Subject: Autosampler for our Kjeldahl nitrogen analyzer

Hello,

We make a Kjeldahl nitrogen analyzer for food, feed and soil laboratories. Our catalogue lacks a floor-standing autosampler for it. One person should load 24 digested samples and walk away. We expect to sell 120 a year.

The analyzer stands on the autosampler. It weighs 38 kg on a 460 x 360 mm base, with feet at 390 x 290 mm and a 6 mm locating hole in each left foot. Two holes for M6 screws lie midway between the feet, front and rear. Its downward-facing tube seal is 114 mm left of the base's centre, central in depth, and 308 mm above the undersides of the feet. The base is open 60 mm left, 110 mm right and 70 mm front and rear of the seal. Tubes are 300 mL, 42 mm across (46 mm at the rim), 285 mm long and round-bottomed, and weigh up to 0.6 kg in work. The analyzer empties each one before handing it back, so a full load is 6 kg. We also need one wash tube.

Each tube must seal with at least 60 N. Changing tubes may take 30 s. Labs run up to three full loads a day.

Four 15 L reagent supplies belong inside, one of them 40% sodium hydroxide (21 kg full, 680 N for all four). Each must lift out alone from the front without tipping the machine, with or without the analyzer on top. A leaking tank must not reach the others. Acid and alkali will drip around the tubes, and must not reach the mechanism.

Limits: 1,050 mm wide, 750 mm deep, the analyzer's feet no higher than 1,000 mm, and 100 kg empty. It will be wheeled about fully loaded, so any handle must stand a 300 N pull. Power is 24 V and 40 W from the analyzer, with CAN in the same cable.

IEC 61010-1 applies. Opening a cover must stop all motion, and no moving tube may push on a hand with more than 150 N.

Regards,
Product management

---

## What 25 tubes and four tanks ask for

24 samples and a wash tube make 25 places. Rims of 46 mm need a pitch of about 51 mm. The seal is 308 mm above the analyzer's feet, so a tube whose mouth waits 32 mm below the feet must rise 340 mm. Reaching the tube and pressing it home bring the stroke to 360 mm. The largest static loads are 380 N of analyzer and 680 N of tanks.

| Choice | Taken | Alternative, and why it loses |
|---|---|---|
| Bringing tubes to the seal | Carousel, tubes at 205 mm radius, 480 mm discs | A 5 x 5 rack at 52 mm pitch is about 260 mm square and must shift 208 mm both ways. It sweeps 468 mm square, the same room, with one more axis |
| Raising a tube | Rod from below | A gripper has 9 mm between tube bodies. Opening that to 20 mm needs a 247 mm radius and discs of about 565 mm |
| Turning the carousel | Stepper and 6:1 belt | Direct drive gives 0.6 N m at half the motor's rating; about 1 N m is needed |
| Placing the tanks | One row in a front drawer | Two rows of 240 mm cells are 489 mm deep and fill the space the drives need |

The tanks set the width. Four cells at 201 mm pitch make a tray 807 mm wide; slides, frame and skin bring the cabinet to 920 mm. The carousel stands left of centre. The lift's motor is in a housing on the right, and the top plate reaches out over the tube circle.

## Turning 25 places exactly

The tubes' 6 kg at 205 mm is 0.25 kg m²; the rack adds about 0.15. Reaching 30 degrees/s in 0.2 s takes 0.4 x 2.6 = 1.0 N m. A 1.2 N m NEMA 23 motor used at half torque gives 0.6 x 6 = 3.6 N m. Pulleys of 16 and 96 teeth make one place exactly 48 full steps.

The stainless spindle runs in two 6205 bearings 55 mm apart. If the lift pushes 150 N under the rim, the moment is 150 x 0.205 = 31 N m, or 560 N on each bearing. A notched disc and two optical forks report place and home. The 27 mm cup passes a 32 mm seat with 2.5 mm a side.

## Lifting without hurting a hand

A 12 mm screw of 8 mm lead gives 40 mm/s at 300 rpm. A lead this steep can run back, so the motor has a power-off brake. Over the whole stroke the driver allows 0.31 N m. At a screw efficiency of 0.5 to 0.67 that is 2π x 0.31 x efficiency / 0.008 = 122 to 163 N in the nut. Carriage and rod take 15 N of that, and the tube guide 12 N more once it rides along, so 95 to 148 N reaches the cup.

The rod stands on a spring in the carriage, so small differences in tube length change the force only a little. The spring gives 60 N as fitted and 3.5 N/mm. Pressed in 6 mm it gives 81 N; rod and tube take 13 N, which leaves 68 N at the seal before the rod wiper's drag. The motor's current stays the same for this: a higher one over the last 6 mm would let the cup reach about 220 N. Lifting the analyzer's left edge takes 380 x 195 / 309 = 240 N, and two M6 screws hold it as well.

Cup and nut are 99 mm apart. At 148 N that is 15 N m, or about 375 N across the 39 mm steel body of the size 15 rail carriage, which is rated 11.4 kN.

Above the plate a tube would stand on its cup alone. A ring of 47 mm bore therefore rides up around it on two rods. A ball plunger in the carriage lifts the ring and draws it home, and slips at about 30 N if it jams.

## Keeping acid and alkali where they belong

- The deck is a basin that falls 1.4% to a drained gutter round the push rod. A collar and a V-ring guard the spindle.
- A one-piece drip tray under the analyzer drains to waste. Its tube hole and rod holes stand above its floor.
- Each tank has a welded cell of 198 x 240 x 367 mm, or 17.4 L. The cells' rims pass 4 mm under the carousel's large pulley.

## A drawer that cannot tip the cabinet

At 350 mm travel the tanks' rears are 95 mm ahead of the cabinet, so each lifts straight out. Their centre is then 254 mm ahead of the front caster stems: 680 x 0.254 = 173 N m. The cabinet without drawer or analyzer, about 60 kg, holds back only 590 x 0.246 = 145 N m and would tip. A fifth caster therefore travels under the drawer's front. The 90 kg slides carry about 87 kg, less the caster's share. A screw locks the drawer for wheeling.

## Frame and seat

The frame is welded 25 x 25 x 1.5 mm tube. The top plate's left rail carries 328 N of analyzer. Over a 486 mm span that is 40 N m at most. The weakest section is at a 12 mm key hole 45 mm from the middle: 32 N m on about 615 mm³ is 53 MPa in S235. Pockets and two dowels place the analyzer on a 20 mm phenolic plate.

## Making 120 a year

No moulds or dies pay at this volume, so shapes follow sheet, tube, plate and bar.

| Pieces | Material | Process, and what it asks |
|---|---|---|
| Frame tubes | S235 | Sawn, jig drilled, welded; rivet nuts give thin walls threads |
| Skin, covers, drawer | DC01, 1 to 1.5 mm | Laser and bend; corner reliefs |
| Small brackets | DC01, zinc plated | Laser and bend |
| Deck, discs, drip tray, tube guide | PP | Routed; features reached from two faces |
| Top plate | Phenolic laminate | Routed; dowel holes reamed |
| Tank cells | PP sheet | Bent hot, gas welded |
| Hood, lid | Acrylic, 5 mm | Laser; hood bent hot |
| Drive plate, carriage, lantern | 6061 | Milled; the bores of plate and carriage each in one set-up |
| Spindle; hub and rods | 303; 316 stainless | Turned |
| Rod bush, cup | PTFE | Turned |
| Handle bar and posts; caps | 6061; PA12 | Sawn and milled; printed |

Motors, belt, screw, rail, bearings, slides, casters, sensors and tanks are bought.

## Lines that follow the drawer

Four 8 mm hoses and the float leads run in a trough behind the front, along the drawer's right side, and hang in slack loops behind it. Ties at grommets take the pull. One four-pole socket brings 24 V and CAN. Lid and drawer switches are in series with the relay that feeds both motors and the brake.

## Building and servicing

Spindle, belt and lift are built on the drive plate at the bench and raised into the coated frame from below. Then come drawer, skins, deck, rack, hood and top plate. A setting ring centres the plate on the raised cup before its screws are tightened. To wipe the whole basin, the hood's four screws and the rack's four thumb screws come out.

## Check against the brief

The model below does not yet hold three changes asked for here: panel switches, a halt below the seal and a stronger drawer lock. Its release waits for all three.

| Target | Verdict |
|---|---|
| 24 samples and a wash tube | Met |
| Seal height 308 mm | Met, at 354 mm of lift |
| Seal force 60 N | 68 N calculated before the wiper's drag; to be tested. A tube more than 2 mm short falls below 60 N, so the tubes' length tolerance must be asked of the buyer; a wider one needs more stroke |
| Change within 30 s | Met: 9 s down, 9.5 s up and at most 6 s for half a turn make about 25 s, which leaves 5 s for the halt below the seal |
| Three loads a day | To be tested: wear of the polymer nut |
| 150 N on a hand | Up to 148 N calculated over the whole stroke, a thin margin; to be tested. With a higher current over the last 6 mm, a fingertip caught at the seal could meet about 220 N if the spring's switch failed, so the current stays at its travel value to the top. The cup's 95 N or more covers 68 N at the seal and 6 N of tube, but whether it also beats the wiper's drag is to be tested |
| Covers stop motion | Missed at the screwed panels. Lid and drawer cut both motors and set the lift's brake. The carousel has no brake, so how far it coasts is to be tested. The screwed panels have no switch, and there is no separate stop button. Each of these panels must get a switch in series with the lid's; the switches' places, their leads and a circuit within the 1 W left are to be worked out |
| Tanks out singly, no tipping | Met on a level floor; the casters have no levelling. The fifth caster's wheel stands at least 62 mm ahead of the tanks' centre. One full end tank left alone pulls with 210 N about 128 mm outside the line between the stems of the fifth caster and a front one, against 590 N of cabinet 450 mm inside it |
| Leaks kept apart | Met with the cabinet standing still. With the tank's own walls in it, a cell 332 mm high would hold about 15.1 L, a thin margin over the tank's 15 L. At 367 mm it holds 0.35 x 1.98 x 2.4 = 1.66 L more, less 0.06 L of tank wall: about 16.7 L, a tenth in reserve. Whether a leak slops over while the cabinet is wheeled is to be tested |
| Drips kept from the mechanism | To be tested |
| Width 1,050 mm | Met: 926 mm, about 943 with brake pedals swung out |
| Depth 750 mm | Met: 625 mm, about 643 with a pedal swung back |
| Feet below 1,000 mm | Met, 902 mm |
| Analyzer's base | Met in plan: seats at 390 x 290 mm; the tube guide reaches 36 mm left, 99 right and 59 rearward of the seal, within 60, 110 and 70. The drip tray's flange stands 9 mm above the feet's undersides, and the pockets are 32 mm wide: the feet's height and width must be asked of the buyer |
| 100 kg empty | Met: 80 kg specified; the pieces add up nearer 87 kg, to be weighed |
| 24 V, 40 W | Budget 39 W; to be tested |
| Wheeled fully loaded | About 200 kg on four 80 kg casters; to be tested over door sills |
| IEC 61010-1 | Missed as long as a tube can fall from the seal, as told below; the rest is to be tested as a whole |
| Handle pull 300 N | Missed at the drawer's lock screw, which passes the pull to the cabinet: 300 N on 38 mm of free M8 is 11.4 N m, or about 430 MPa, and annealed 304 yields at about 210. It must be of a stronger steel or be held nearer the drawer. Bar 25 MPa; the sheet front is to be tested |

Two trade-offs and one open hazard remain. Motor current alone holds the carousel while the lift runs. Freeing a tube that sticks to the seal is left to the analyzer. If it let go late the tube would fall about 340 mm, so the lift must halt a few millimetres below the seal until a sensor finds the tube on its cup. The tube sensor looks about 160 mm too low for this; the place of another is to be worked out. The handle leaves 22.5 mm for fingers.

design.py (build123d, millimetres) builds the pieces and their assembly, and ends with product, the parts list, where each made piece names the folder of its shop programs. Its other words: bodies: what moves as one, the first standing still; joins: how the copies of a body hold; joints: a tree, each at 0 in the pose drawn; stops: copies that meet at the end of a range; couples: gears, screws, belts and cables; followers: pushed along until they touch; springs: their two ends; cables: drawn only; order: each copy with the way it comes from, and how far; show: about six seconds of the product at work; carries: the load of its use; yearly: how many are made in a year; spec: the ratings, loads, sizes and flows of such a product; drives: what moves each axis; tools: tool points with their payload; unit: two parts of one bought reducer or screw. Part 1 of 4:

FILE: design.py
"""Carousel autosampler for a Kjeldahl nitrogen analyzer: 24 digestion tubes and a wash tube, a tube lift, four reagent tanks."""

import math

from build123d import *


def polar(radius, angle):
    return radius * math.cos(math.radians(angle)), radius * math.sin(math.radians(angle))


def ring_of(radius, count, start=0):
    return [polar(radius, start + 360 * k / count) for k in range(count)]


def corners(x, y):
    return [(-x, -y), (x, -y), (x, y), (-x, y)]


# Fasteners and their holes
CLEAR = {3: 3.4, 4: 4.5, 5: 5.5, 6: 6.6, 8: 9, 12: 13}
OVERSIZE = {4: 5.5, 5: 6.6}  # take up the welded frame's tolerance
PITCH = {3: 0.5, 4: 0.7, 5: 0.8, 6: 1, 8: 1.25, 12: 1.75}
RIVET_NUT = {4: (6, 4.5, 6.2), 5: (7, 5.5, 7.4), 8: (11, 8, 10.5)}  # hole, thread's length, length behind the sheet once set
P_CLIP = {3: (10, 1.2, 4, 9.5), 8: (10, 1.2, 4, 12), 22: (12, 1.4, 5, 19)}  # by bore: width, band, screw, from cable to screw
CLIP_GAP = 0.2  # between its legs
SINK = {3: 6.72, 5: 11.2}  # countersink of ISO 10642
SHORT_THREAD, BOSS_THREAD, END_THREAD, ROD_THREAD, LONG_THREAD = 9, 10, 12, 11, 15  # depths of blind threads

# Cabinet
HALF_W, HALF_D, HEIGHT = 460, 290, 908
SKIN, CORNER = 1.2, 12
SKIRT_Z, SEAM_Z = 62, 562
FRAME_TOP, DECK_T = 563, 12
DECK_Z = FRAME_TOP + DECK_T
TOP_T, TOP_OVERHANG, TOP_WASHER = 20, 4, (16, 6, 3)  # the cup washers' diameter, height and floor
TOP_Z = HEIGHT - TOP_T
HOUSING_X = 107
JAMB_X, JAMB_DEEP = 429.5, 20
REAR_LIP = 10
TONGUE_X, TONGUE_Y, TONGUE_R = -65, 180, 6  # the analyzer's 460 x 360 base reaches over the tube circle
PANEL_SCREWS_Z = (200, 460, 820)
RETURN_Y, TABS_Z, TAB, HOUSING_LIP = -264, (668, 802), (14.5, 24), 18  # the housing's front ends on the post and has two tabs screwed to it
DECK_SEAL = 1.5  # sponge strip, squeezed by a third between deck and wall

# The analyzer's seat
FEET_X, FEET_Y, FOOT_POCKET = (-30, 360), 145, (32, 6)  # its feet stand in pockets, and the left two on dowels
HOLD_DOWN_M = 6  # two screws through its base draw it onto the plate
TOP_POCKET = (185, 420, 110, 10)  # from x, to x, half width and depth: lightens the plate from below, between the feet

# Welded frame
TUBE, TUBE_WALL, TUBE_R = 25, 1.5, 3
FRAME_X, FRAME_Y = HALF_W - SKIN - TUBE / 2, 255.5
INNER_X, INNER_Y, REAR_Y = FRAME_X - TUBE / 2, FRAME_Y - TUBE / 2, FRAME_Y + TUBE / 2
POST_X = HOUSING_X + SKIN + TUBE / 2
BEARERS_X = (-240, 97)
RAIL_SCREW_Y, MODULE_SCREWS_Y, CLIP_Y = 200, (-45, 85), 180
PAN_Z, PAN_T, PAN_LIP = 72, 2, 28
FOOT_Z = PAN_Z + PAN_T
PAN_BAY_X, PAN_BAY_Y = 360, -40
PAN_NOTCH = (20, 206, 84)  # from x, to x, to y: the lift's foot comes up through it
PAD = (96, 44, 6)
FOOT_PLATE = (-4, 230, -38, 110)
FOOT_PLATE_SCREWS = [(x, y) for x in (6, 220) for y in (-20, 98)]

# Rear covers
COVER_T, COVER_SCREW_X, COVER_EDGE, COVER_LIP = 1, 442, 7, 14
COVER_SCREW_OFF = FRAME_X - COVER_SCREW_X
LOWER_COVER_Z, LOWER_COVER_SCREWS_Z = (76, 562), (170, 330, 490)
UPPER_COVER_Z, UPPER_COVER_SCREWS_Z = (564, 887), (640, 830)
UPPER_COVER_X = (POST_X + COVER_SCREW_OFF, COVER_SCREW_X)
VENT, VENT_PITCH = (60, 4), (75, 12)
UNIONS_X, UNION_Z, UNION_IN, UNION_HOLE, DRAIN_UNION_Z = (375, 340, 305, 270), 500, 26, 16.3, 440
ANCHOR_DEEP, ANCHOR_HALF = 58, 17  # the hose anchor inside the lower cover
SOCKET_AT, SOCKET_IN, DRIP_UNION = (380, 720), 12, (300, 620)

# Casters
CASTER_X, CASTER_Y, CASTER_H = 410, 246, 66
WHEEL_D, WHEEL_W, TRAIL = 50, 28, 20
BEAM_Y, BEAM_L, BEAM_CROWN, BEAM_FOOT, NUT_ACCESS = -232, 700, 40, 14, 30  # a beam under the drawer takes the fifth caster's load to the slides
CASTERS = [(-CASTER_X, -CASTER_Y, -100), (CASTER_X, -CASTER_Y, -60), (CASTER_X, CASTER_Y, -90), (-CASTER_X, CASTER_Y, -90), (0, BEAM_Y, -90)]  # x, y, way of trail; the last carries the drawer

# Front and handle
DOOR_X, DOOR_H = 428, 499
DOOR_DEEP = 12
WINDOW, WINDOW_Z = (672, 15), 127
STRIP = (692, 31, 3)
HANDLE_Z, BAR_HALF, BAR_H, BAR_D, BAR_R = 435, 226, 25, 20, 7
POST_W, POST_OUT, POST_H, POST_R, POST_BLEND, POST_EDGE, CAP_T = 39, 42.5, 28, 26, 12, 2, 2.5
POST_SCREW_X, BAR_SCREW_Z = 25, 6
STILE_T, STILE_CROWN, STILE_FOOT = 1.5, 22, 12
STILE_X, STILE_L, STILE_SCREWS_Z = 392, 360, (120, 180, 370)  # the lowest screws tie the drawer's front wall to its sides
RIB, RIB_T, TROUGH = (716, 50, 10), 1.5, (13, 30)  # an upstand on the rib makes a trough for the tanks' lines

# Drawer and tanks
DRAWER_T, DRAWER_Z, DRAWER_HALF_D, DRAWER_TRAVEL = 1.5, 84, 126.5, 350
DRAWER_FRONT = -HALF_D + DOOR_DEEP
DRAWER_Y = DRAWER_FRONT + DRAWER_HALF_D
DRAWER_WALLS = (56, 86, 316)  # front, rear, sides
SLIDE_L, SLIDE_H, SLIDE_T, SLIDE_Z = 500, 53, 19.5, 124.5  # as fitted: the slides take a side space of 19.2 to 19.8
SLIDE_X = INNER_X - 5  # their rails stand in from the uprights, so that each slide's whole section passes between the jambs
DRAWER_X = SLIDE_X - SLIDE_T
SLIDE_SCREWS_Y, DRAWER_SCREWS_Y = (-200, 0, 200), (-230, -60, -10)
CELL, TRAY_T, TRAY_Y = (198, 240, 367), 3, -150  # each tank stands in a cell of its own, of 17.4 L, with 6 and 5 of room a side; its rim passes under the spindle's pulley
TANK, TANK_R, TANK_WALL, TANK_PITCH, NECK_Y = (186, 230, 392), 22, 2, CELL[0] + TRAY_T, -74
TANK_RIBS, TANK_RIB = (5, 60), (20, 8, 7)  # count and pitch; width, width at the root, depth: full of 40% NaOH, the sides swell 2.3 and the ends 0.5
TANK_SHOULDER = (52, 366)  # length and height of its lower rear end, which passes under the belt wherever it stands in its cell
TRAY_Z = DRAWER_Z + DRAWER_T + 0.07  # on the floor's powder coat
TANK_Z = TRAY_Z + TRAY_T
TANKS_X = [(k - 1.5) * TANK_PITCH for k in range(4)]
CATCH_X, CATCH_T, CATCH_H, CATCH_Z, CATCH_OFF, CATCH_SCREW_Y, MAGNET_D, MAGNET_H = -200, 3, 61, 120, 16, 24, 13, 4.5
DRAWER_REAR = DRAWER_Y + DRAWER_HALF_D
CATCH_Y = DRAWER_REAR + MAGNET_H
LOCK_Z, LOCK_L, LOCK_DOG, LOCK_TURNS = 280, 50, (5.5, 4), 5  # a dog-point screw, turned into the drawer's side before the cabinet is wheeled
LOCK_X = DRAWER_X + LOCK_TURNS * PITCH[8] - LOCK_DOG[1] + LOCK_L
FENCE_X, FENCE_Y, FENCE_Z, FENCE_STEP_Z, FENCE_FLANGE = 426.5, (-262, -27), (340, 532), 411, (22, 436)  # the flange's width and lower edge
LANE_X, HOSES_Z, LEADS_Z, FLOAT_X, GROMMET = 415, (466, 484, 502, 520), 448, 237, (8, 12, 16)  # the grommet's bore, groove and flanges
GROMMETS_Z = (*HOSES_Z, LEADS_Z)

# Hood
PANE, HOOD_X, HOOD_TOP, GROOVE, GROOVE_DEEP = 5, -436, 896, 6, 5
BLOCK, BLOCK_H, BLOCKS_Z, BLOCK_SCREW_Z, PANE_SCREW_X, WALL_SCREW_Z = 16, 45, (601, 867), 9, 97, 735
HOOD_Y = FRAME_Y + BLOCK / 2 + PANE
LID_LAP, LID_GAP, NOTCH_GAP = 3, 1, 5
STUD_D, STUD_H = 14, 12
STUDS = [(x, s * (HOOD_Y - PANE - STUD_D / 2 - LID_GAP)) for x in (HOOD_X + PANE + STUD_D / 2 + LID_GAP, 60) for s in (-1, 1)]
LID_PIN, LID_PIN_D, LID_PIN_H = (81, 215), 12, 52  # trips the lid switch
GRIP_X, GRIP_SPAN, GRIP_H, GRIP_D, GRIP_R = -240, 110, 33, 10, 15

# Carousel
CX, POCKETS, TUBE_CIRCLE = -154, 25, 205
INDEX = 360 / POCKETS
DISC_D, DISC_T, DISC_ROUND, LOWER_Z, UPPER_Z = 480, 18, 5, 582, 797
POCKET_D, SEAT_D, SEAT_DEEP, SEAT_LEAD_IN = 43.5, 32, 8, 3
PILLAR_D, PILLAR_CIRCLE, PILLAR_START, COLUMN_D = 30, 165, -33, 60
PILLAR_H = UPPER_Z - LOWER_Z - DISC_T
HAND_HOLE, SPOKE = (38, 143), 36  # inner and outer radius of the four openings
GLASS_D, GLASS_L, GLASS_RIM, GLASS_WALL = 42, 285, 46, 2  # 300 mL digestion tube; one of 300 length passes under the top plate too
GLASS_Z = LOWER_Z + DISC_T - SEAT_DEEP - GLASS_D / 2 + math.sqrt((GLASS_D / 2) ** 2 - (SEAT_D / 2) ** 2)
BASIN_D, BASIN_DEEP, BASIN_FALL, SPINDLE_COLLAR, V_RING_H = 504, 7, 0.014, 76, 6  # the basin's depth at its outlet, and its floor's fall toward it

# Carousel drive
PLATE_T = 8
PLATE_TOP = FRAME_TOP - TUBE
PLATE_Z = PLATE_TOP - PLATE_T
PLATE_Y, PLATE_END = (-64, 128), 192
BELT_PITCH, BELT_TEETH, BELT_W, BELT_Z, MOTOR_TEETH, SPINDLE_TEETH = 5, 140, 15, 470, 16, 96
CENTRES = 199.8  # of the two pulleys in the 700 belt
MX = CX - CENTRES
PULLEY_W = 20
PULLEY_Z = BELT_Z - PULLEY_W / 2
NEMA_SIDE, NEMA_L, NEMA_BOLTS, NEMA_PILOT, NEMA_SHAFT = 56.4, 56, corners(23.57, 23.57), 38.1, 21  # NEMA 23 flange
MOTOR_Z, BRACKET_T, BRACKET_L, BRACKET_SLOTS = 494, 3, 64, corners(51, 18)
BEARINGS_Z, MAIN_BEARING = (486, 541), (25, 52, 15)  # 6205
BARREL_D, BARREL_Z, BARREL_FLANGE, BARREL_BOLTS = 64, (483, 561), 92, ring_of(39, 4, 45)
SEAT_FIT, RING_D = 20, 32  # seats of pulley and hub; spacer rings
NUT_END, HUB_Z, SPINDLE_TOP, SEAL_D = 439, 577, 604, 30
KEY, KEYS_Z, KEY_DEEP = (6, 14), (470, 591), 3.5  # DIN 6885
HUB_D, HUB_BOSS, HUB_H, HUB_CIRCLE = 110, 40, 29, 49
HUB_BOLTS, HUB_DOWEL, HUB_WASHER = ring_of(HUB_CIRCLE, 4, PILLAR_START + 45), polar(HUB_CIRCLE, PILLAR_START), (30, 4)  # the screws lie under the upper disc's openings
THUMB_L, THUMB_HEAD, THUMB_COLLAR, THUMB_KNURL = 25, (20, 4), (10, 7.5), 30  # DIN 464 M5: the rack comes off its hub by hand
INDEX_D, INDEX_T, INDEX_NOTCH, HOME_NOTCH, INDEX_BOLTS = 190, 1, (7, 1), 9, ring_of(45, 3, 60)
DRUM_D, DRUM_BORE, DRUM_H, DRUM_FLOOR, DRUM_PILOT = 102, 70, 26, 2, 76  # the index hub holds the disc above the tanks' tops
INDEX_Z = PULLEY_Z + PULLEY_W + DRUM_H
FORK_X, FORK_Y, FORK_BOLT, FORK_FOOT = 15, 104, 9.5, 14
FORK_Z = INDEX_Z + INDEX_T / 2

# Tube lift
LX, STROKE, OVERTRAVEL = CX + TUBE_CIRCLE, 360, 10
SCREW_X, LEAD, SCREW_FOOT = 150, 8, 93
FIXED_BEARING, FLOATING_BEARING = (10, 26, 8), (8, 22, 7)  # 6000, 608
SLEEVE_H, SCREW_END, COUPLING_Z = 6, 45, 570
LANTERN, LANTERN_H, LANTERN_BOLTS, LANTERN_WINDOW, SCREW_HOLE = 60, 69, corners(20, 20), (26, 42, 42), 21
BACK_X, BACK_T, BACK_Y, BACK_Z, HANGERS_Y = 177, 12, (-22, 78), 76, (-12, 30, 68)
RAIL_Y, RAIL_Z, RAIL_L, RAIL_PITCH, GUIDE_H, GUIDE_BOLTS = 50, 306, 440, 60, 28, corners(13, 13)  # size 15 profile rail
RAIL_SCREWS_Z = [RAIL_Z + RAIL_PITCH * k for k in range(-3, 4)]
ARM_Z, ARM_H, ARM_HALF, ARM_END, NOSE_H, NOSE_L, WING_T = 106, 36, 18, 121, 20, 57, 26
NUT_D, NUT_BOLTS = 24, ring_of(16, 4, 45)
ROD_D, SHANK_D, SLEEVE_D, DISC_STOP = 16, 12, 14, (44, 3)
SPRING_OD, SPRING_WIRE, SPRING_FITTED, SPRING_FREE = 22, 2, 34, 51
CUP_D, CUP_H, CUP_DEEP, CUP_SKIRT = 27, 12, 5, 2
ROD_L = DECK_Z - CUP_H - ARM_Z
BUSH_D, BUSH_BODY, BUSH_PILOT, BUSH_BOLTS = 46, (64, 20), 32, ring_of(27, 3, 30)
GUTTER, GUTTER_Z, BOSS_Z = (26, 36), 545, 557  # the wiper stands on a boss, 12 above the floor of a drained gutter
DRAIN_D, DRAIN_Z, DRAIN_THREAD, DRAIN_OUT = 6, 547.5, (10, 1, 8), 18  # the thread's diameter, pitch and depth
WIPER, WIPER_LIP, WIPER_H = (22, 4), (20, 1), 7
O_RING, O_GROOVE, O_RING_Z = (43, 2), (43.1, 2.6), 565.3  # squeezed 20% between rod bush and deck
FOOT_BLOCK, FOOT_SCREW_Y, FOOT_SCREW_Z, FOOT_BOLT_X = (107, 22), 14, 84, 130
BUFFER_X, BUFFER_D, BUFFER_GAP, BUFFER_STUD = 116, 15, 3, 10
SWITCH_L, SWITCH_GAP, SPRING_SWITCH_X, LIFT_SWITCHES_Z, LEAD_CLIP_X = 30, 1, 19, (112, 496), 36
SPRING_SWITCH_ROOM = (14, 3)  # a counterbore in the carriage's underside frees the spring switch's head
TUBE_SENSOR, SENSOR_M, SENSOR_L, SENSOR_NUT = (0, 760), 12, 70, (18, 6)  # ultrasonic: it hears clear glass 26 away, and the rod at 39 lies beyond its window
LID_SWITCH = (LID_PIN[1], 850)
TUBE_SENSOR_X, LID_SWITCH_X = 98, LID_PIN[0] + LID_PIN_D / 2 + 2  # the lid switch's head stands 14 clear of its nut

DRIP_X, DRIP_HALF, DRIP_R, DRIP_FLANGE = (-28, 164), 82, 13, 3
DRIP_Z, DRIP_PLAY = TOP_Z, 0.5  # its body fills a window of the top plate, down to the housing's wall
DRIP_H = HEIGHT + DRIP_FLANGE - DRIP_Z
DRIP_SCREWS = [(x, s * (DRIP_HALF - 6)) for x in (-10, 68, 146) for s in (-1, 1)]
SUMP_X, SUMP_HALF, SUMP_R, SUMP_WALL = (-18, 157), 66, 8, 3
SUMP_DRAIN, SUMP_FLOOR, SUMP_FALL = (147, -59), 7, 0.015  # the floor's thickness at the drain, and its fall toward it
TUBE_HOLE, TUBE_LEAD_IN, UPSTAND = 52, 2, (58, 18)  # the upstand's diameter and height; the hole's edge lies inside the neighbouring tubes' rims
ROD_BOSS, GUIDE_REST = (20, 13), (14, 15)  # diameters and heights
ROD_WIPER, ROD_WIPER_LIP, ROD_WIPER_H = (16, 2.6), (14, 1), 5  # the closed groove of a snap-in wiper 10 x 16 x 5, the lip over it, and the wiper's height
ROD_WIPER_DEEP = ROD_WIPER[1] + ROD_WIPER_LIP[1]

# Tube guide: a ring that lies in the drip tray, and rides up with the tube into the analyzer's open tube bay
GUIDE_D, GUIDE_STEM, GUIDE_BAR, GUIDE_BLEND, GUIDE_T = 72, 24, 18, 8, 7
GUIDE_BORE, GUIDE_LEAD_IN, GUIDE_SOCKET = 47, 3, (10.1, 2)
GUIDE_LIP, GUIDE_RECESS = (53, 2), (62, 4)  # a lip keeps drips out of the bore, and the ring's rim hangs over the upstand
GUIDE_ROD_D, GUIDE_RODS, SHORT_ROD_L = 10, [(141, RAIL_Y), (141, -38)], 250
GUIDE_Z = DRIP_Z + GUIDE_REST[1]
GUIDE_ROD_TOP = GUIDE_Z + GUIDE_SOCKET[1]
GUIDE_BUSH = (12, 7, 18)  # outside, length, flange
# A ball plunger in the carriage runs along the long rod's waist. At the waist's upper end it lifts the guide, and at the foot it draws it home.
# The guide needs 12 N; at about 30 N the ball gives way, and the guide switch sees that the rod has slipped.
GUIDE_START, WAIST_D, WAIST_PLAY = 140, 6, 1  # the guide rides from this lift on
GUIDE_FOOT_L, TIP_L, ROD_STUD, STUD_RELIEF = 24, 4, (5, 10), (3.8, 2)
PLUNGER_Z, PLUNGER_L, PLUNGER_BALL, PLUNGER_STROKE = 27, 18, 4.5, 1.5
ROD_WAY, GUIDE_SWITCH_Z, GUIDE_SWITCH_GAP, GUIDE_SWITCH_ROOM = 10.3, 9, 0.7, (14, 16)  # the rod's slot in the carriage; a counterbore frees the switch's head
ROD_WAY_L = 11.7  # the slot backs the rod against the ball, and leaves it free across, where bush and drip tray place it
WAIST = [ARM_Z + PLUNGER_Z + z - GUIDE_ROD_TOP for z in (-WAIST_PLAY, GUIDE_START)]
WAIST_RAMP, LONG_ROD_L = (GUIDE_ROD_D - WAIST_D) / 2, ROD_STUD[1] - WAIST[0]

# Control board
BOARD, BOARD_T, BOARD_AT, STANDOFF = (160, 110), 1.6, (145, 735), 8
BOARD_BOLTS = [(u, v) for u in (-75, 0, 75) for v in (-50, 50)]
SOCKETS = {"supply": (58, 44), "lift motor": (-52, 46), "brake": (-28, 46), "carousel motor": (20, 46), "lid": (72, 14), "tube": (-72, 0), "guide": (-72, -18),
           "bottom": (-60, -47), "top": (-45, -47), "spring": (-30, -47), "drawer": (-15, -47), "pocket": (14, -47), "home": (29, -47),
           "tank 1": (43, -47), "tank 2": (54, -47), "tank 3": (72, -32), "tank 4": (72, -20)}

UP = (Align.CENTER, Align.CENTER, Align.MIN)
DOWN = (Align.CENTER, Align.CENTER, Align.MAX)
PX, NX, PY, NY, PZ, NZ = (1, 0, 0), (-1, 0, 0), (0, 1, 0), (0, -1, 0), (0, 0, 1), (0, 0, -1)


# Features that many pieces share

def facing(point, way):
    return Plane(point, z_dir=way).location


def at_height(points, z):
    return [(x, y, z) for x, y in points]


def drill(points, way, d, depth):
    with Locations(*[facing(p, way) for p in points]):
        Cylinder(d / 2, depth, align=UP, mode=Mode.SUBTRACT)


def tap_blind(points, way, m, depth):
    """A blind thread, drilled three pitches deeper."""
    drill(points, way, m, depth)
    drill(points, way, m - PITCH[m], depth + 3 * PITCH[m])


def countersink(points, way, m):
    with Locations(*[facing(p, way) for p in points]):
        Cone(SINK[m] / 2, 0, SINK[m] / 2, align=UP, mode=Mode.SUBTRACT)


def rivet_holes(points, way, m, wall):
    """Holes for rivet nuts, sunk so that the heads lie flush."""
    d = RIVET_NUT[m][0]
    drill(points, way, d, wall)
    with Locations(*[facing(p, way) for p in points]):
        Cone(d / 2 + 0.5, d / 2, 0.5, align=UP, mode=Mode.SUBTRACT)


def block(x0, x1, y0, y1, z0, z1, mode=Mode.ADD):
    with Locations(((x0 + x1) / 2, (y0 + y1) / 2, (z0 + z1) / 2)):
        Box(abs(x1 - x0), abs(y1 - y0), abs(z1 - z0), mode=mode)


def outline(*points):
    """A polygon; a third number rounds that corner."""
    with BuildSketch() as shape:
        Polygon(*[p[:2] for p in points], align=None)
        for p in points:
            if len(p) > 2:
                fillet(shape.vertices().sort_by_distance((*p[:2], 0))[0], p[2])
    return shape.sketch


def bent(t, *points):
    """Section of a sheet t thick that lies left of a line of corners; inside radii are t, or a corner's third number."""
    ways = [(Vector(b[:2]) - Vector(a[:2])).normalized() for a, b in zip(points, points[1:])]
    lefts = [Vector(-w.Y, w.X) * t for w in ways]
    near, far = [points[0]], [tuple(Vector(points[0]) + lefts[0])[:2]]
    for p, a, b in zip(points[1:-1], lefts, lefts[1:]):
        r, turns_left = p[2] if len(p) > 2 else t, a.cross(b).Z > 0
        near.append((*p[:2], r + t if turns_left else r))
        far.append((*tuple(Vector(p[:2]) + (a + b) / (1 + a.dot(b) / t ** 2))[:2], r if turns_left else r + t))
    return outline(*near, points[-1], tuple(Vector(points[-1]) + lefts[-1])[:2], *far[::-1])


def sweep_section(section, plane, start, end, mode=Mode.ADD):
    """Extrudes a sketch along a plane's normal from start to end."""
    extrude(plane.offset(start) * section, amount=end - start, dir=plane.z_dir, mode=mode)


def hollow(plan, outlet, outlet_d, low, high, fall):
    """Hollows a sketch out from high down to a floor that falls all round to an outlet at low."""
    with BuildPart() as room:
        with Locations((*outlet, low)):
            Cone(outlet_d / 2, outlet_d / 2 + (high - low) / fall, high - low, align=UP)
        sweep_section(plan, Plane.XY, low, high, Mode.INTERSECT)
    add(room.part, mode=Mode.SUBTRACT)


def turned(*profile):
    """Revolves (diameter, z) corners about z."""
    revolve(Plane.XZ * outline(*[(d / 2, *rest) for d, *rest in profile]), Axis.Z)


def hat(t, crown, high, foot, length):
    """A top-hat section along y, its feet on z = 0."""
    a = crown / 2
    sweep_section(bent(t, (-a - foot, 0), (t - a, 0), (t - a, high - t), (a - t, high - t), (a - t, 0), (a + foot, 0)), Plane.XZ, -length / 2, length / 2)


def frame_tube(plane, start, end):
    with BuildSketch() as section:
        RectangleRounded(TUBE, TUBE, TUBE_R)
        RectangleRounded(TUBE - 2 * TUBE_WALL, TUBE - 2 * TUBE_WALL, TUBE_R - TUBE_WALL, mode=Mode.SUBTRACT)
    sweep_section(section.sketch, plane, start, end)


def spacer(bore, outside, high):
    with BuildPart() as part:
        turned((bore + 0.6, 0), (outside - 0.6, 0), (outside, 0.3), (outside, high - 0.3), (outside - 0.6, high), (bore + 0.6, high), (bore, high - 0.3), (bore, 0.3))
    return part.part


def plain_ring(bore, outside, high):
    with BuildPart() as part:
        Cylinder(outside / 2, high, align=UP)
        Cylinder(bore / 2, high, align=UP, mode=Mode.SUBTRACT)
    return part.part


# Frame

def upright_holes(side, top):
    """An upright's places for M4 rivet nuts: those for the side panel, and those for the rear covers."""
    return ([(side * TUBE / 2, 0, z - FOOT_Z) for z in PANEL_SCREWS_Z if z < top],
            [(-side * COVER_SCREW_OFF, TUBE / 2, z - FOOT_Z) for z in LOWER_COVER_SCREWS_Z + UPPER_COVER_SCREWS_Z if z < top])


def upright(side, top):
    panel, cover = upright_holes(side, top)
    with BuildPart() as part:
        frame_tube(Plane.XY, 0, top - FOOT_Z)
        rivet_holes(panel, (-side, 0, 0), 4, TUBE_WALL)
        rivet_holes(cover, NY, 4, TUBE_WALL)
    return part.part


def make_short_upright():
    return upright(-1, FRAME_TOP)


LOCK_HOLES = [(TUBE / 2, 0, LOCK_Z - FOOT_Z)]


def make_tall_upright():
    with BuildPart() as part:
        add(upright(1, TOP_Z))
        drill(LOCK_HOLES, NX, CLEAR[8], TUBE)
        rivet_holes(LOCK_HOLES, NX, 8, TUBE_WALL)
    return part.part


WALL_SCREWS_Z = [WALL_SCREW_Z] + [z + s * BLOCK_SCREW_Z for z in BLOCKS_Z for s in (-1, 1)]
POST_WALL_HOLES = [(-TUBE / 2, 0, z - FRAME_TOP) for z in (*WALL_SCREWS_Z, *TABS_Z)]
POST_COVER_HOLES = [(COVER_SCREW_OFF, TUBE / 2, z - FRAME_TOP) for z in UPPER_COVER_SCREWS_Z]


def make_housing_post():
    with BuildPart() as part:
        frame_tube(Plane.XY, 0, TOP_Z - FRAME_TOP)
        rivet_holes(POST_WALL_HOLES, PX, 4, TUBE_WALL)
        rivet_holes(POST_COVER_HOLES, NY, 4, TUBE_WALL)
    return part.part


CROSS_RAIL_VENTS = [(s * (INNER_X - 2 * TUBE), 0, -TUBE / 2) for s in (-1, 1)]
FLOAT_CLIP_X = FLOAT_X + P_CLIP[8][3]
CROSS_RAIL_HOLES = [(FLOAT_CLIP_X, -TUBE / 2, 0)]


def make_cross_rail():
    with BuildPart() as part:
        frame_tube(Plane.YZ, -INNER_X, INNER_X)
        drill(CROSS_RAIL_VENTS, PZ, 6, TUBE_WALL)
        rivet_holes(CROSS_RAIL_HOLES, PY, 4, TUBE_WALL)
    return part.part


RAIL_TOP_HOLES = [(0, s * RAIL_SCREW_Y, TUBE / 2) for s in (-1, 1)]
RAIL_CLIP_HOLES, RAIL_MODULE_HOLES, KEY_HOLE = [(0, CLIP_Y, -TUBE / 2)], [(0, y, TUBE / 2) for y in MODULE_SCREWS_Y], 12


def make_side_rail():
    with BuildPart() as part:
        frame_tube(Plane.XZ, -INNER_Y, INNER_Y)
        rivet_holes(RAIL_TOP_HOLES, NZ, 5, TUBE_WALL)
        rivet_holes(RAIL_CLIP_HOLES, PZ, 5, TUBE_WALL)
        drill(RAIL_MODULE_HOLES, NZ, OVERSIZE[5], TUBE)
        drill(RAIL_MODULE_HOLES, NZ, KEY_HOLE, TUBE_WALL)  # the screw and its key pass the upper wall
    return part.part


SLIDE_RAIL_HOLES = [(TUBE / 2, y, 0) for y in SLIDE_SCREWS_Y]


def make_slide_rail():
    """The two are welded in against one gauge bar, which sets the slides' side space."""
    with BuildPart() as part:
        frame_tube(Plane.XZ, -INNER_Y, INNER_Y)
        drill(SLIDE_RAIL_HOLES, NX, OVERSIZE[5], TUBE)
        drill(SLIDE_RAIL_HOLES, NX, KEY_HOLE, TUBE_WALL)  # the screw and its key pass the outer wall
    return part.part


CATCH_SCREWS = [(CATCH_X + s * CATCH_OFF, CATCH_Y + CATCH_SCREW_Y) for s in (-1, 1)]
PAN_UNDER_HOLES, PAN_TOP_HOLES = at_height(FOOT_PLATE_SCREWS, 0), at_height(CATCH_SCREWS, PAN_T)


def make_base_pan():
    edge, lip, root = FRAME_X + TUBE / 2, INNER_X - 8, REAR_Y - 8
    x0, x1, y1 = PAN_NOTCH
    with BuildPart() as part:
        extrude(outline((-edge, -REAR_Y), (-PAN_BAY_X, -REAR_Y, 3), (-PAN_BAY_X, PAN_BAY_Y, 20), (x0, PAN_BAY_Y, 3), (x0, y1, 5), (x1, y1, 5), (x1, PAN_BAY_Y, 3),
                        (PAN_BAY_X, PAN_BAY_Y, 20), (PAN_BAY_X, -REAR_Y, 3), (edge, -REAR_Y), (edge, REAR_Y), (lip + 4, REAR_Y), (lip + 4, root),
                        (-lip - 4, root), (-lip - 4, REAR_Y), (-edge, REAR_Y)), amount=PAN_T, dir=PZ)
        sweep_section(bent(PAN_T, (root, 0), (REAR_Y, 0), (REAR_Y, PAN_LIP)), Plane.YZ, -lip, lip)
        drill(at_height(corners(CASTER_X, CASTER_Y), 0), PZ, CLEAR[12], PAN_T)
        rivet_holes(PAN_UNDER_HOLES, PZ, 5, PAN_T)
        rivet_holes(PAN_TOP_HOLES, NZ, 5, PAN_T)
    return part.part


def make_caster_pad():
    with BuildPart() as part:
        with BuildSketch():
            RectangleRounded(PAD[0], PAD[1], 4)
        extrude(amount=PAD[2])
        drill([(0, 0, 0)], PZ, 12, PAD[2])  # tapped for the caster's stem, which a nut on the pan locks
    return part.part


FOOT_BOLTS = [(FOOT_BOLT_X, s * FOOT_SCREW_Y) for s in (-1, 1)]


def make_foot_plate():
    x0, x1, y0, y1 = FOOT_PLATE
    with BuildPart() as part:
        extrude(outline((x0, y0, 4), (x1, y0, 4), (x1, y1, 4), (x0, y1, 4)), amount=PAN_T, dir=PZ)
        drill(at_height(FOOT_PLATE_SCREWS + FOOT_BOLTS, 0), PZ, OVERSIZE[5], PAN_T)  # the foot finds its own place
    return part.part


# Skin

def make_left_panel():
    jamb = HALF_W - JAMB_X
    with BuildPart() as part:
        sweep_section(bent(SKIN, (REAR_LIP, HALF_D), (0, HALF_D), (0, -HALF_D, CORNER - SKIN), (jamb, -HALF_D), (jamb, JAMB_DEEP - HALF_D)), Plane.XY, 0, SEAM_Z - SKIRT_Z)
        drill([(0, s * FRAME_Y, z - SKIRT_Z) for s in (-1, 1) for z in PANEL_SCREWS_Z if z < SEAM_Z], PX, OVERSIZE[4], SKIN)
    return part.part


def make_right_shell():
    jamb, left, seam, root = JAMB_X - HALF_W, HOUSING_X - HALF_W, SEAM_Z - SKIRT_Z, JAMB_X - HALF_W + 4
    low, high, relief, lip_end, (tab_l, tab_h) = seam + 1, TOP_Z - SKIRT_Z, 3, jamb - JAMB_DEEP, TAB
    with BuildPart() as part:
        sweep_section(bent(SKIN, (root, -HALF_D), (0, -HALF_D, CORNER - SKIN), (0, HALF_D), (-REAR_LIP, HALF_D)), Plane.XY, 0, TOP_Z - SKIRT_Z)
        sweep_section(bent(SKIN, (jamb, JAMB_DEEP - HALF_D), (jamb, -HALF_D), (root, -HALF_D)), Plane.XY, 0, seam - 1)  # beside the drawer's front
        sweep_section(bent(SKIN, (left, RETURN_Y), (left, -HALF_D), (root, -HALF_D)), Plane.XY, low, high)  # the housing's front
        for z in (low, high - relief):
            block(left + relief, lip_end, -HALF_D, SKIN - HALF_D, z, z + relief, Mode.SUBTRACT)
        sweep_section(bent(SKIN, (HOUSING_LIP - HALF_D, high), (-HALF_D, high), (-HALF_D, low), (HOUSING_LIP - HALF_D, low)), Plane.YZ, left + relief + SKIN, lip_end - SKIN)  # its lips
        for z in TABS_Z:
            block(left, left + SKIN, RETURN_Y, RETURN_Y + tab_l, z - SKIRT_Z - tab_h / 2, z - SKIRT_Z + tab_h / 2)
        drill([(left, -FRAME_Y, z - SKIRT_Z) for z in TABS_Z], PX, OVERSIZE[4], SKIN)
        drill([(0, s * FRAME_Y, z - SKIRT_Z) for s in (-1, 1) for z in PANEL_SCREWS_Z], NX, OVERSIZE[4], SKIN)
        drill([(0, -FRAME_Y, LOCK_Z - SKIRT_Z)], NX, CLEAR[8] + 1, SKIN)
    return part.part


BOARD_POSTS = [(BOARD_AT[0] + u, BOARD_AT[1] + v) for u, v in BOARD_BOLTS]
STANDOFF_HOLES, STANDOFF_D = [(0, y, z - FRAME_TOP) for y, z in BOARD_POSTS], 4.2


def make_housing_wall():
    gap, (tab_l, tab_h) = 0.5, TAB
    with BuildPart() as part:
        sweep_section(bent(SKIN, (REAR_LIP, HALF_D), (0, HALF_D), (0, RETURN_Y + gap)), Plane.XY, 0, TOP_Z - FRAME_TOP)
        for z in TABS_Z:
            block(0, SKIN, RETURN_Y, RETURN_Y + tab_l + gap, z - FRAME_TOP - tab_h / 2 - gap, z - FRAME_TOP + tab_h / 2 + gap, Mode.SUBTRACT)
        drill([(0, s * FRAME_Y, z - FRAME_TOP) for s in (-1, 1) for z in WALL_SCREWS_Z], PX, OVERSIZE[4], SKIN)
        for (y, z), m in ((TUBE_SENSOR, SENSOR_M), (LID_SWITCH, 8)):
            drill([(0, y, z - FRAME_TOP)], PX, m + 0.5, SKIN)
        drill(STANDOFF_HOLES, PX, STANDOFF_D, SKIN)
    return part.part


def rear_cover(screws_x, span, screws_z, vents_at, vents, ports, port_d):
    """A cover with a lip at top and bottom and a field of vents; z counts from its lower edge."""
    low, high = span
    with BuildPart() as part:
        sweep_section(bent(COVER_T, (COVER_LIP, high - low), (0, high - low), (0, 0), (COVER_LIP, 0)), Plane.YZ, screws_x[0] - COVER_EDGE, screws_x[1] + COVER_EDGE)
        with BuildSketch(Plane.XZ):
            with Locations((vents_at[0], vents_at[1] - low)), GridLocations(*VENT_PITCH, *vents):
                SlotOverall(*VENT)
        extrude(amount=-COVER_T, mode=Mode.SUBTRACT)
        drill([(x, 0, z - low) for x in screws_x for z in screws_z], PY, OVERSIZE[4], COVER_T)
        drill([(x, 0, z - low) for x, z in ports], PY, port_d, COVER_T)
    return part.part


UNIONS = [(x, UNION_Z) for x in UNIONS_X] + [(LX, DRAIN_UNION_Z)]


def make_lower_cover():
    return rear_cover((-COVER_SCREW_X, COVER_SCREW_X), LOWER_COVER_Z, LOWER_COVER_SCREWS_Z, (0, 160), (6, 4), UNIONS, UNION_HOLE)


def make_hose_anchor():
    """The unions' nuts hold it to the cover; the hoses are tied at its grommets, so that no pull reaches a union."""
    with BuildPart() as part:
        sweep_section(bent(COVER_T, (-ANCHOR_DEEP, ANCHOR_HALF), (-ANCHOR_DEEP, -ANCHOR_HALF), (0, -ANCHOR_HALF), (0, ANCHOR_HALF)), Plane.YZ, min(UNIONS_X) - ANCHOR_HALF, max(UNIONS_X) + ANCHOR_HALF)
        drill([(x, 0, 0) for x in UNIONS_X], NY, UNION_HOLE, COVER_T)
        drill([(x, -ANCHOR_DEEP, 0) for x in UNIONS_X], PY, GROMMET[1] + 0.2, COVER_T)
    return part.part


def make_upper_cover():
    return rear_cover(UPPER_COVER_X, UPPER_COVER_Z, UPPER_COVER_SCREWS_Z, (sum(UPPER_COVER_X) / 2, 820), (3, 5), [SOCKET_AT, DRIP_UNION], UNION_HOLE)


DECK_END = HOUSING_X - 1
DECK_SCREWS = [(x, s * RAIL_SCREW_Y) for x in (-FRAME_X, BEARERS_X[1]) for s in (-1, 1)]
SPINDLE_HOLE, V_RING_SEAT, BUSH_HOLE, BUSH_LEAD_IN, DECK_COUNTERBORE = SEAL_D + 3, 46, BUSH_D + 0.3, 1, (11, 5)


def hood_section(wider):
    """The hood's wall in plan, wider by that much on each side."""
    x, y, r = HOOD_X - wider, HOOD_Y + wider, PANE - wider
    return bent(PANE + 2 * wider, (DECK_END, y), (x, y, r), (x, -y, r), (DECK_END, -y))


def deck_outline():
    return outline((-HALF_W, -HALF_D, CORNER), (DECK_END, -HALF_D), (DECK_END, HALF_D), (-HALF_W, HALF_D, 2 * SKIN))


def basin_outline():
    """The spill basin; a collar stands round the spindle."""
    with BuildSketch() as shape:
        with Locations((CX, 0)):
            Circle(BASIN_D / 2)
            Circle(SPINDLE_COLLAR / 2, mode=Mode.SUBTRACT)
    return shape.sketch


def make_deck():
    with BuildPart() as part:
        extrude(deck_outline(), amount=DECK_T, dir=PZ)
        hollow(basin_outline(), (LX, 0), BUSH_D, DECK_T - BASIN_DEEP, DECK_T, BASIN_FALL)  # it runs empty into the rod bush
        sweep_section(hood_section((GROOVE - PANE) / 2), Plane.XY, DECK_T - GROOVE_DEEP, DECK_T, Mode.SUBTRACT)
        drill([(CX, 0, DECK_T)], NZ, V_RING_SEAT, V_RING_H)
        drill([(CX, 0, DECK_T)], NZ, SPINDLE_HOLE, DECK_T)
        drill([(LX, 0, DECK_T)], NZ, BUSH_HOLE, DECK_T)
        with Locations((LX, 0, 0)):  # leads the O-ring in
            Cone(BUSH_HOLE / 2 + BUSH_LEAD_IN, BUSH_HOLE / 2, BUSH_LEAD_IN, align=UP, mode=Mode.SUBTRACT)
        drill(at_height(DECK_SCREWS, DECK_T), NZ, OVERSIZE[5], DECK_T)
        drill(at_height(DECK_SCREWS, DECK_T), NZ, *DECK_COUNTERBORE)
    return part.part


def make_deck_seal():
    with BuildPart() as part:
        block(-DECK_SEAL, 0, 2 * SKIN - HALF_D, HALF_D - 2 * SKIN, 0, DECK_T)
    return part.part


TOP_SCREWS = [(x, s * RAIL_SCREW_Y) for x in (POST_X, FRAME_X) for s in (-1, 1)]
FEET = [(x, s * FEET_Y) for x in FEET_X for s in (-1, 1)]
FOOT_DOWELS, HOLD_DOWNS = FEET[:2], [(sum(FEET_X) / 2, s * FEET_Y) for s in (-1, 1)]
DOWEL_SEAT, DOWEL_L = 5.97, 16


def top_outline():
    right = HALF_W + TOP_OVERHANG
    return outline((HOUSING_X, -HALF_D, 2 * SKIN), (right, -HALF_D, CORNER), (right, HALF_D, 2 * SKIN), (HOUSING_X, HALF_D, 2 * SKIN), (HOUSING_X, TONGUE_Y, 9),
                   (TONGUE_X, TONGUE_Y, TONGUE_R), (TONGUE_X, -TONGUE_Y, TONGUE_R), (HOUSING_X, -TONGUE_Y, 9))


def oblong(x0, x1, half, r):
    return outline((x0, -half, r), (x1, -half, r), (x1, half, r), (x0, half, r))


def sump_outline(wider=0):
    return oblong(SUMP_X[0] - wider, SUMP_X[1] + wider, SUMP_HALF + wider, SUMP_R + wider)


def top_pocket():
    return oblong(*TOP_POCKET[:3], 12)


def make_top_plate():
    """It is centred on the raised cup by a setting ring in the drip tray's hole, and then screwed down: that puts the analyzer's seat over the lift."""
    with BuildPart() as part:
        extrude(top_outline(), amount=TOP_T, dir=PZ)
        chamfer(part.faces().sort_by(Axis.Z)[-1].edges(), 1)
        sweep_section(sump_outline(SUMP_WALL + DRIP_PLAY), Plane.XY, 0, TOP_T, Mode.SUBTRACT)
        sweep_section(top_pocket(), Plane.XY, 0, TOP_POCKET[3], Mode.SUBTRACT)
        tap_blind(at_height(DRIP_SCREWS, TOP_T), NZ, 3, BOSS_THREAD)
        drill(at_height(FEET, TOP_T), NZ, *FOOT_POCKET)
        drill(at_height(FOOT_DOWELS, TOP_T), NZ, DOWEL_SEAT, TOP_T)
        tap_blind(at_height(HOLD_DOWNS, TOP_T), NZ, HOLD_DOWN_M, END_THREAD)
        drill(at_height(TOP_SCREWS, TOP_T), NZ, OVERSIZE[5], TOP_T)
    return part.part


GUIDE_MIDDLE = (GUIDE_RODS[0][0], (GUIDE_RODS[0][1] + GUIDE_RODS[1][1]) / 2)
SUMP_ISLANDS = [((LX, 0), *UPSTAND), (GUIDE_MIDDLE, *GUIDE_REST), *[(at, *ROD_BOSS) for at in GUIDE_RODS]]  # place, diameter, height
ROD_HOLES = (GUIDE_ROD_D + 0.2, GUIDE_ROD_D + 0.6)  # the short rod only keeps the guide from turning


def drip_outline():
    return oblong(*DRIP_X, DRIP_HALF, DRIP_R)


def make_drip_tray():
    """One piece, so that the wet floor has no seam; its flange is bedded in silicone."""
    with BuildPart() as part:
        sweep_section(drip_outline(), Plane.XY, DRIP_H - DRIP_FLANGE, DRIP_H)
        extrude(sump_outline(SUMP_WALL), amount=DRIP_H, dir=PZ)
        hollow(sump_outline(), SUMP_DRAIN, DRAIN_D, SUMP_FLOOR, DRIP_H, SUMP_FALL)
        for at, d, high in SUMP_ISLANDS:
            with Locations(at):
                Cylinder(d / 2, high, align=UP)
        drill([(LX, 0, 0)], PZ, TUBE_HOLE, DRIP_H)
        with Locations((LX, 0, 0)):  # leads the tube's rim in
            Cone(TUBE_HOLE / 2 + TUBE_LEAD_IN, TUBE_HOLE / 2, TUBE_LEAD_IN, align=UP, mode=Mode.SUBTRACT)
        for at, d in zip(GUIDE_RODS, ROD_HOLES):
            drill([(*at, 0)], PZ, d, DRIP_H)
        drill(at_height(GUIDE_RODS, ROD_BOSS[1]), NZ, *ROD_WIPER_LIP)
        drill(at_height(GUIDE_RODS, ROD_BOSS[1] - ROD_WIPER_LIP[1]), NZ, *ROD_WIPER)
        drill([(*SUMP_DRAIN, 0)], PZ, DRAIN_THREAD[0], DRIP_H)
        drill(at_height(DRIP_SCREWS, DRIP_H), NZ, CLEAR[3], DRIP_FLANGE)
        countersink(at_height(DRIP_SCREWS, DRIP_H), NZ, 3)
    return part.part


def guide_outline():
    with BuildSketch() as shape:
        with Locations((LX, 0)):
            Circle(GUIDE_D / 2)
            Rectangle(GUIDE_MIDDLE[0] - LX, GUIDE_STEM, align=(Align.MIN, Align.CENTER))
        with Locations(GUIDE_MIDDLE):
            SlotCenterToCenter(math.dist(*GUIDE_RODS), GUIDE_BAR, rotation=90)
        fillet([v for v in shape.vertices() if abs(abs(v.Y) - GUIDE_STEM / 2) < 0.01], GUIDE_BLEND)
    return shape.sketch


def make_tube_guide():
    with BuildPart() as part:
        extrude(guide_outline(), amount=GUIDE_T, dir=PZ)
        with Locations((LX, 0, GUIDE_T)):
            Cylinder(GUIDE_LIP[0] / 2, GUIDE_LIP[1], align=UP)
        drill([(LX, 0, 0)], PZ, GUIDE_BORE, GUIDE_T + GUIDE_LIP[1])
        drill([(LX, 0, 0)], PZ, *GUIDE_RECESS)
        with Locations((LX, 0, GUIDE_RECESS[1])):  # leads the tube's rim in
            Cone(GUIDE_BORE / 2 + GUIDE_LEAD_IN, GUIDE_BORE / 2, GUIDE_LEAD_IN, align=UP, mode=Mode.SUBTRACT)
        drill(at_height(GUIDE_RODS, 0), PZ, *GUIDE_SOCKET)
        drill(at_height(GUIDE_RODS, 0), PZ, CLEAR[5], GUIDE_T)
        countersink(at_height(GUIDE_RODS, GUIDE_T), NZ, 5)
    return part.part


def guide_rod(*lower_end):
    with BuildPart() as part:
        turned(*lower_end, (GUIDE_ROD_D, -0.5), (GUIDE_ROD_D - 1, 0), (0, 0))
        tap_blind([(0, 0, 0)], NZ, 5, LONG_THREAD)
    return part.part


def rod_tip(z):
    """A lead-in for wiper, bush and ball."""
    return [(0, z), (WAIST_D, z), (GUIDE_ROD_D, z + TIP_L)]


def make_long_guide_rod():
    (m, _), (relief, wide), (low, high), end = ROD_STUD, STUD_RELIEF, WAIST, -LONG_ROD_L
    return guide_rod((0, end), (m - 1, end), (m, end + 0.5), (m, low - wide), (relief, low - wide), (relief, low), (WAIST_D, low), (WAIST_D, high), (GUIDE_ROD_D, high + WAIST_RAMP))


def make_short_guide_rod():
    return guide_rod(*rod_tip(-SHORT_ROD_L))


def make_guide_foot():
    with BuildPart() as part:
        turned(*rod_tip(-GUIDE_FOOT_L), (GUIDE_ROD_D, -WAIST_RAMP), (WAIST_D, 0), (0, 0))
        tap_blind([(0, 0, 0)], NZ, ROD_STUD[0], END_THREAD)
    return part.part


# Hood

HOOD_Z = DECK_Z - GROOVE_DEEP


def make_hood_wall():
    with BuildPart() as part:
        sweep_section(hood_section(0), Plane.XY, 0, HOOD_TOP - HOOD_Z)
        drill([(PANE_SCREW_X, -HOOD_Y, z - HOOD_Z) for z in BLOCKS_Z], PY, 5, 2 * HOOD_Y)
    return part.part


BLOCK_X = HOUSING_X - BLOCK / 2
BLOCK_HOLES, BLOCK_TAPPED = [(-BLOCK / 2, 0, s * BLOCK_SCREW_Z) for s in (-1, 1)], [(PANE_SCREW_X - BLOCK_X, -BLOCK / 2, 0)]


def make_pane_block():
    with BuildPart() as part:
        Box(BLOCK, BLOCK, BLOCK_H)
        drill(BLOCK_HOLES, PX, CLEAR[4], BLOCK)
        drill(BLOCK_TAPPED, PY, 4, BLOCK)
    return part.part


GRIP_FEET = [(GRIP_X, s * GRIP_SPAN / 2) for s in (-1, 1)]

def make_lid():
    x0, x1, y, nx, ny = HOOD_X - LID_LAP, HOUSING_X - LID_GAP, HOOD_Y + LID_LAP, TONGUE_X - NOTCH_GAP, TONGUE_Y + NOTCH_GAP
    with BuildPart() as part:
        extrude(outline((x0, -y, 6), (x1, -y, 2), (x1, -ny, 10), (nx, -ny, 3), (nx, ny, 3), (x1, ny, 10), (x1, y, 2), (x0, y, 6)), amount=PANE, dir=PZ)
        drill(at_height([*STUDS, LID_PIN], 0), PZ, CLEAR[4], PANE)
        drill(at_height(GRIP_FEET, 0), PZ, CLEAR[5], PANE)
    return part.part


def make_lid_stud():
    with BuildPart() as part:
        turned((4, 0), (STUD_D, 0), (STUD_D, 4 - STUD_H), (STUD_D - 4, -STUD_H), (4, -STUD_H))
    return part.part


def make_lid_pin():
    with BuildPart() as part:
        turned((0, 0), (LID_PIN_D - 1, 0), (LID_PIN_D, -0.5), (LID_PIN_D, 0.5 - LID_PIN_H), (LID_PIN_D - 1, -LID_PIN_H), (0, -LID_PIN_H))
        tap_blind([(0, 0, 0)], NZ, 4, SHORT_THREAD)
    return part.part


def make_lid_handle():
    a = GRIP_SPAN / 2
    with BuildPart() as part:
        with BuildLine():
            FilletPolyline((0, -a, 0), (0, -a, GRIP_H), (0, a, GRIP_H), (0, a, 0), radius=GRIP_R)
        with BuildSketch(Plane((0, -a, 0))):
            Circle(GRIP_D / 2)
        sweep()
        tap_blind([(0, -a, 0), (0, a, 0)], PZ, 5, SHORT_THREAD)
    return part.part


# Drawer's front

HANDLE_SCREWS_X = [s * (BAR_HALF + POST_SCREW_X) for s in (-1, 1)]


def make_front_panel():
    relief = 3
    with BuildPart() as part:
        sweep_section(bent(SKIN, (-DOOR_X, DOOR_DEEP), (-DOOR_X, 0), (DOOR_X, 0), (DOOR_X, DOOR_DEEP)), Plane.XY, relief, DOOR_H - relief)
        sweep_section(bent(SKIN, (DOOR_DEEP, DOOR_H), (0, DOOR_H), (0, 0), (DOOR_DEEP, 0)), Plane.YZ, relief - DOOR_X, DOOR_X - relief)
        with BuildSketch(Plane.XZ):
            with Locations((0, WINDOW_Z - SKIRT_Z)):
                SlotOverall(*WINDOW)
        extrude(amount=-SKIN, mode=Mode.SUBTRACT)
        drill([(x, 0, HANDLE_Z - SKIRT_Z) for x in HANDLE_SCREWS_X], PY, CLEAR[6], SKIN)
    return part.part


def make_window_strip():
    with BuildPart() as part:
        with BuildSketch():
            RectangleRounded(STRIP[0], STRIP[1], 5)
        extrude(amount=STRIP[2])
    return part.part


RIB_TOP = HANDLE_Z + RIB[1] / 2
STILE_Z = RIB_TOP - STILE_L / 2
STILE_HOLES = [(0, STILE_Z - z, DOOR_DEEP - SKIN) for z in STILE_SCREWS_Z]


def make_stile():
    """A shallow top hat; its webs lean 45 degrees, so that the feet clear the brake's die."""
    rise, crown, foot = DOOR_DEEP - SKIN - STILE_T, STILE_CROWN / 2, STILE_FOOT
    half = [(crown, rise), (crown + rise, 0), (crown + rise + foot, 0)]
    with BuildPart() as part:
        sweep_section(bent(STILE_T, *[(-x, z) for x, z in half[::-1]], *half), Plane.XZ, -STILE_L / 2, STILE_L / 2)
        rivet_holes(STILE_HOLES, NZ, 5, STILE_T)
    return part.part


def make_front_rib():
    (length, high, lip), (wide, upstand) = RIB, TROUGH
    with BuildPart() as part:
        sweep_section(bent(RIB_T, (wide, high / 2 + upstand), (wide, high / 2), (0, high / 2), (0, -high / 2), (lip, -high / 2)), Plane.YZ, -length / 2, length / 2)
        drill([(x, 0, 0) for x in HANDLE_SCREWS_X], PY, CLEAR[6], RIB_T)
    return part.part


BAR_Y, BAR_SCREW_GRIP, BAR_THREAD, POST_COUNTERBORE = BAR_D / 2 - POST_OUT, 12, 10, 8


def make_handle_bar():
    with BuildPart() as part:
        with BuildSketch(Plane.YZ):
            RectangleRounded(BAR_D, BAR_H, BAR_R)
        extrude(amount=BAR_HALF, both=True)
        for s in (-1, 1):
            tap_blind([(s * BAR_HALF, 0, z) for z in (-BAR_SCREW_Z, BAR_SCREW_Z)], (-s, 0, 0), 4, BAR_THREAD)
    return part.part


def post_outline():
    return outline((0, 0, POST_BLEND), (0, -POST_OUT), (POST_W, -POST_OUT, POST_R), (POST_W, 0))


def make_handle_post():
    with BuildPart() as part:
        sweep_section(post_outline(), Plane.XY, -POST_H / 2, POST_H / 2)
        fillet(part.faces().filter_by(Axis.Z).edges(), POST_EDGE)
        drill([(0, BAR_Y, z) for z in (-BAR_SCREW_Z, BAR_SCREW_Z)], PX, CLEAR[4], POST_W)
        drill([(BAR_SCREW_GRIP, BAR_Y, z) for z in (-BAR_SCREW_Z, BAR_SCREW_Z)], PX, POST_COUNTERBORE, POST_W)
        tap_blind([(POST_SCREW_X, 0, 0)], NY, 6, LONG_THREAD)
    return part.part


def make_handle_cap():
    x, y, tip, half = POST_W + CAP_T, -POST_OUT - CAP_T, 5, POST_H / 2 + 1
    with BuildPart() as part:
        sweep_section(bent(CAP_T, (0, y), (x, y, POST_R), (x, -0.5)), Plane.XY, -half, half)
        with BuildSketch(Plane.XZ):  # seen from the front it ends in a half ellipse
            with Locations((tip + 24, 0)):
                Ellipse(24, half - 0.2)
                Rectangle(POST_W, 2 * half - 0.4, align=(Align.MIN, Align.CENTER))
        extrude(amount=2 * POST_OUT, mode=Mode.INTERSECT)
    return part.part


# Drawer

def make_drawer():
    x, y, t, relief, (front, rear, side), slide = DRAWER_X, DRAWER_HALF_D, DRAWER_T, 4, DRAWER_WALLS, SLIDE_Z - DRAWER_Z
    with BuildPart() as part:
        sweep_section(bent(t, (-x, side), (-x, 0), (x, 0), (x, side)), Plane.XZ, relief - y, y - relief)
        sweep_section(outline((-y / 2, side), (y - relief, rear + relief), (y - relief, side)), Plane.YZ, -x, x, Mode.SUBTRACT)  # the sides fall to the rear
        sweep_section(bent(t, (-y, front), (-y, 0), (y, 0), (y, rear)), Plane.YZ, relief - x, x - relief)
        sweep_section(bent(t, (STILE_X - 14, -y), (x, -y), (x, relief - y)), Plane.XY, front + 14, side)  # flanges for the front
        sweep_section(bent(t, (-x, relief - y), (-x, -y), (14 - STILE_X, -y)), Plane.XY, front + 14, side)
        end = DRAWER_SCREWS_Y[-1] - DRAWER_Y + 12
        for tab in (((x - t, end), (x - t, y), (x - relief, y)), ((relief - x, y), (t - x, y), (t - x, end))):  # the rear wall hangs on the slides by two tabs
            sweep_section(bent(t, *tab), Plane.XY, slide - 22, slide + 22)
        drill([(-x, at - DRAWER_Y, slide) for at in DRAWER_SCREWS_Y], PX, CLEAR[5], 2 * x)
        drill([(s * STILE_X, -y, z - DRAWER_Z) for s in (-1, 1) for z in STILE_SCREWS_Z], PY, OVERSIZE[5], t)  # they set the front's gaps
        drill([(0, BEAM_Y - DRAWER_Y, 0)], PZ, NUT_ACCESS, t)
        drill([(x, -FRAME_Y - DRAWER_Y, LOCK_Z - DRAWER_Z)], NX, CLEAR[6], t)
    return part.part


def make_caster_bracket():
    with BuildPart() as part:
        hat(PAN_T, BEAM_CROWN, DRAWER_Z - CASTER_H, BEAM_FOOT, BEAM_L)
        drill([(0, 0, DRAWER_Z - CASTER_H)], NZ, CLEAR[12], PAN_T)
    return part.part


def make_hose_guide():
    """Stands on the drawer's right side and leads the hoses and the floats' leads past the tanks to their slack loops."""
    t, relief, (y0, y1), (z0, z1), (wide, flange_z) = COVER_T, 4, FENCE_Y, FENCE_Z, FENCE_FLANGE
    with BuildPart() as part:
        sweep_section(bent(t, (FENCE_X - t, z1), (FENCE_X - t, FENCE_STEP_Z), (DRAWER_X, FENCE_STEP_Z), (DRAWER_X, z0)), Plane.XZ, relief - y1, -y0)
        sweep_section(bent(t, (FENCE_X, y1 - relief), (FENCE_X, y1), (FENCE_X - wide, y1)), Plane.XY, flange_z, z1)
        drill([(LANE_X, y1, z) for z in GROMMETS_Z], NY, GROMMET[1] + 0.2, t)
    return part.part


def make_spill_tray():
    """A trough; five walls welded into it make a tight cell for each tank, so that acid and alkali stay apart."""
    x, y, top = 2 * TANK_PITCH + TRAY_T / 2, CELL[1] / 2 + TRAY_T, CELL[2] + TRAY_T
    with BuildPart() as part:
        sweep_section(bent(TRAY_T, (-y, top), (-y, 0), (y, 0), (y, top)), Plane.YZ, -x, x)
    return part.part


def make_tray_wall():
    y, high = CELL[1] / 2, CELL[2]
    with BuildPart() as part:
        sweep_section(outline((-y, high), (-y, 0, TRAY_T), (y, 0, TRAY_T), (y, high)), Plane.YZ, 0, TRAY_T)
    return part.part


CATCH_HOLES = [(s * CATCH_OFF, 0, CATCH_Z - FOOT_Z) for s in (-1, 1)]  # magnet, switch


def make_catch_bracket():
    with BuildPart() as part:
        sweep_section(bent(CATCH_T, (0, CATCH_H), (0, 0), (CATCH_SCREW_Y + 12, 0)), Plane.YZ, -2 * CATCH_OFF, 2 * CATCH_OFF)
        drill([(s * CATCH_OFF, CATCH_SCREW_Y, 0) for s in (-1, 1)], PZ, CLEAR[5], CATCH_T)
        drill(CATCH_HOLES[:1], PY, CLEAR[5], CATCH_T)
        drill(CATCH_HOLES[1:], PY, 8, CATCH_T)
    return part.part


# Carousel

POCKET_RING, PILLARS = ring_of(TUBE_CIRCLE, POCKETS), ring_of(PILLAR_CIRCLE, 4, PILLAR_START)
BOSS_HOLE, DOWEL_HOLE, COLUMN_SOCKET = HUB_BOSS + 0.1, 6.1, 18
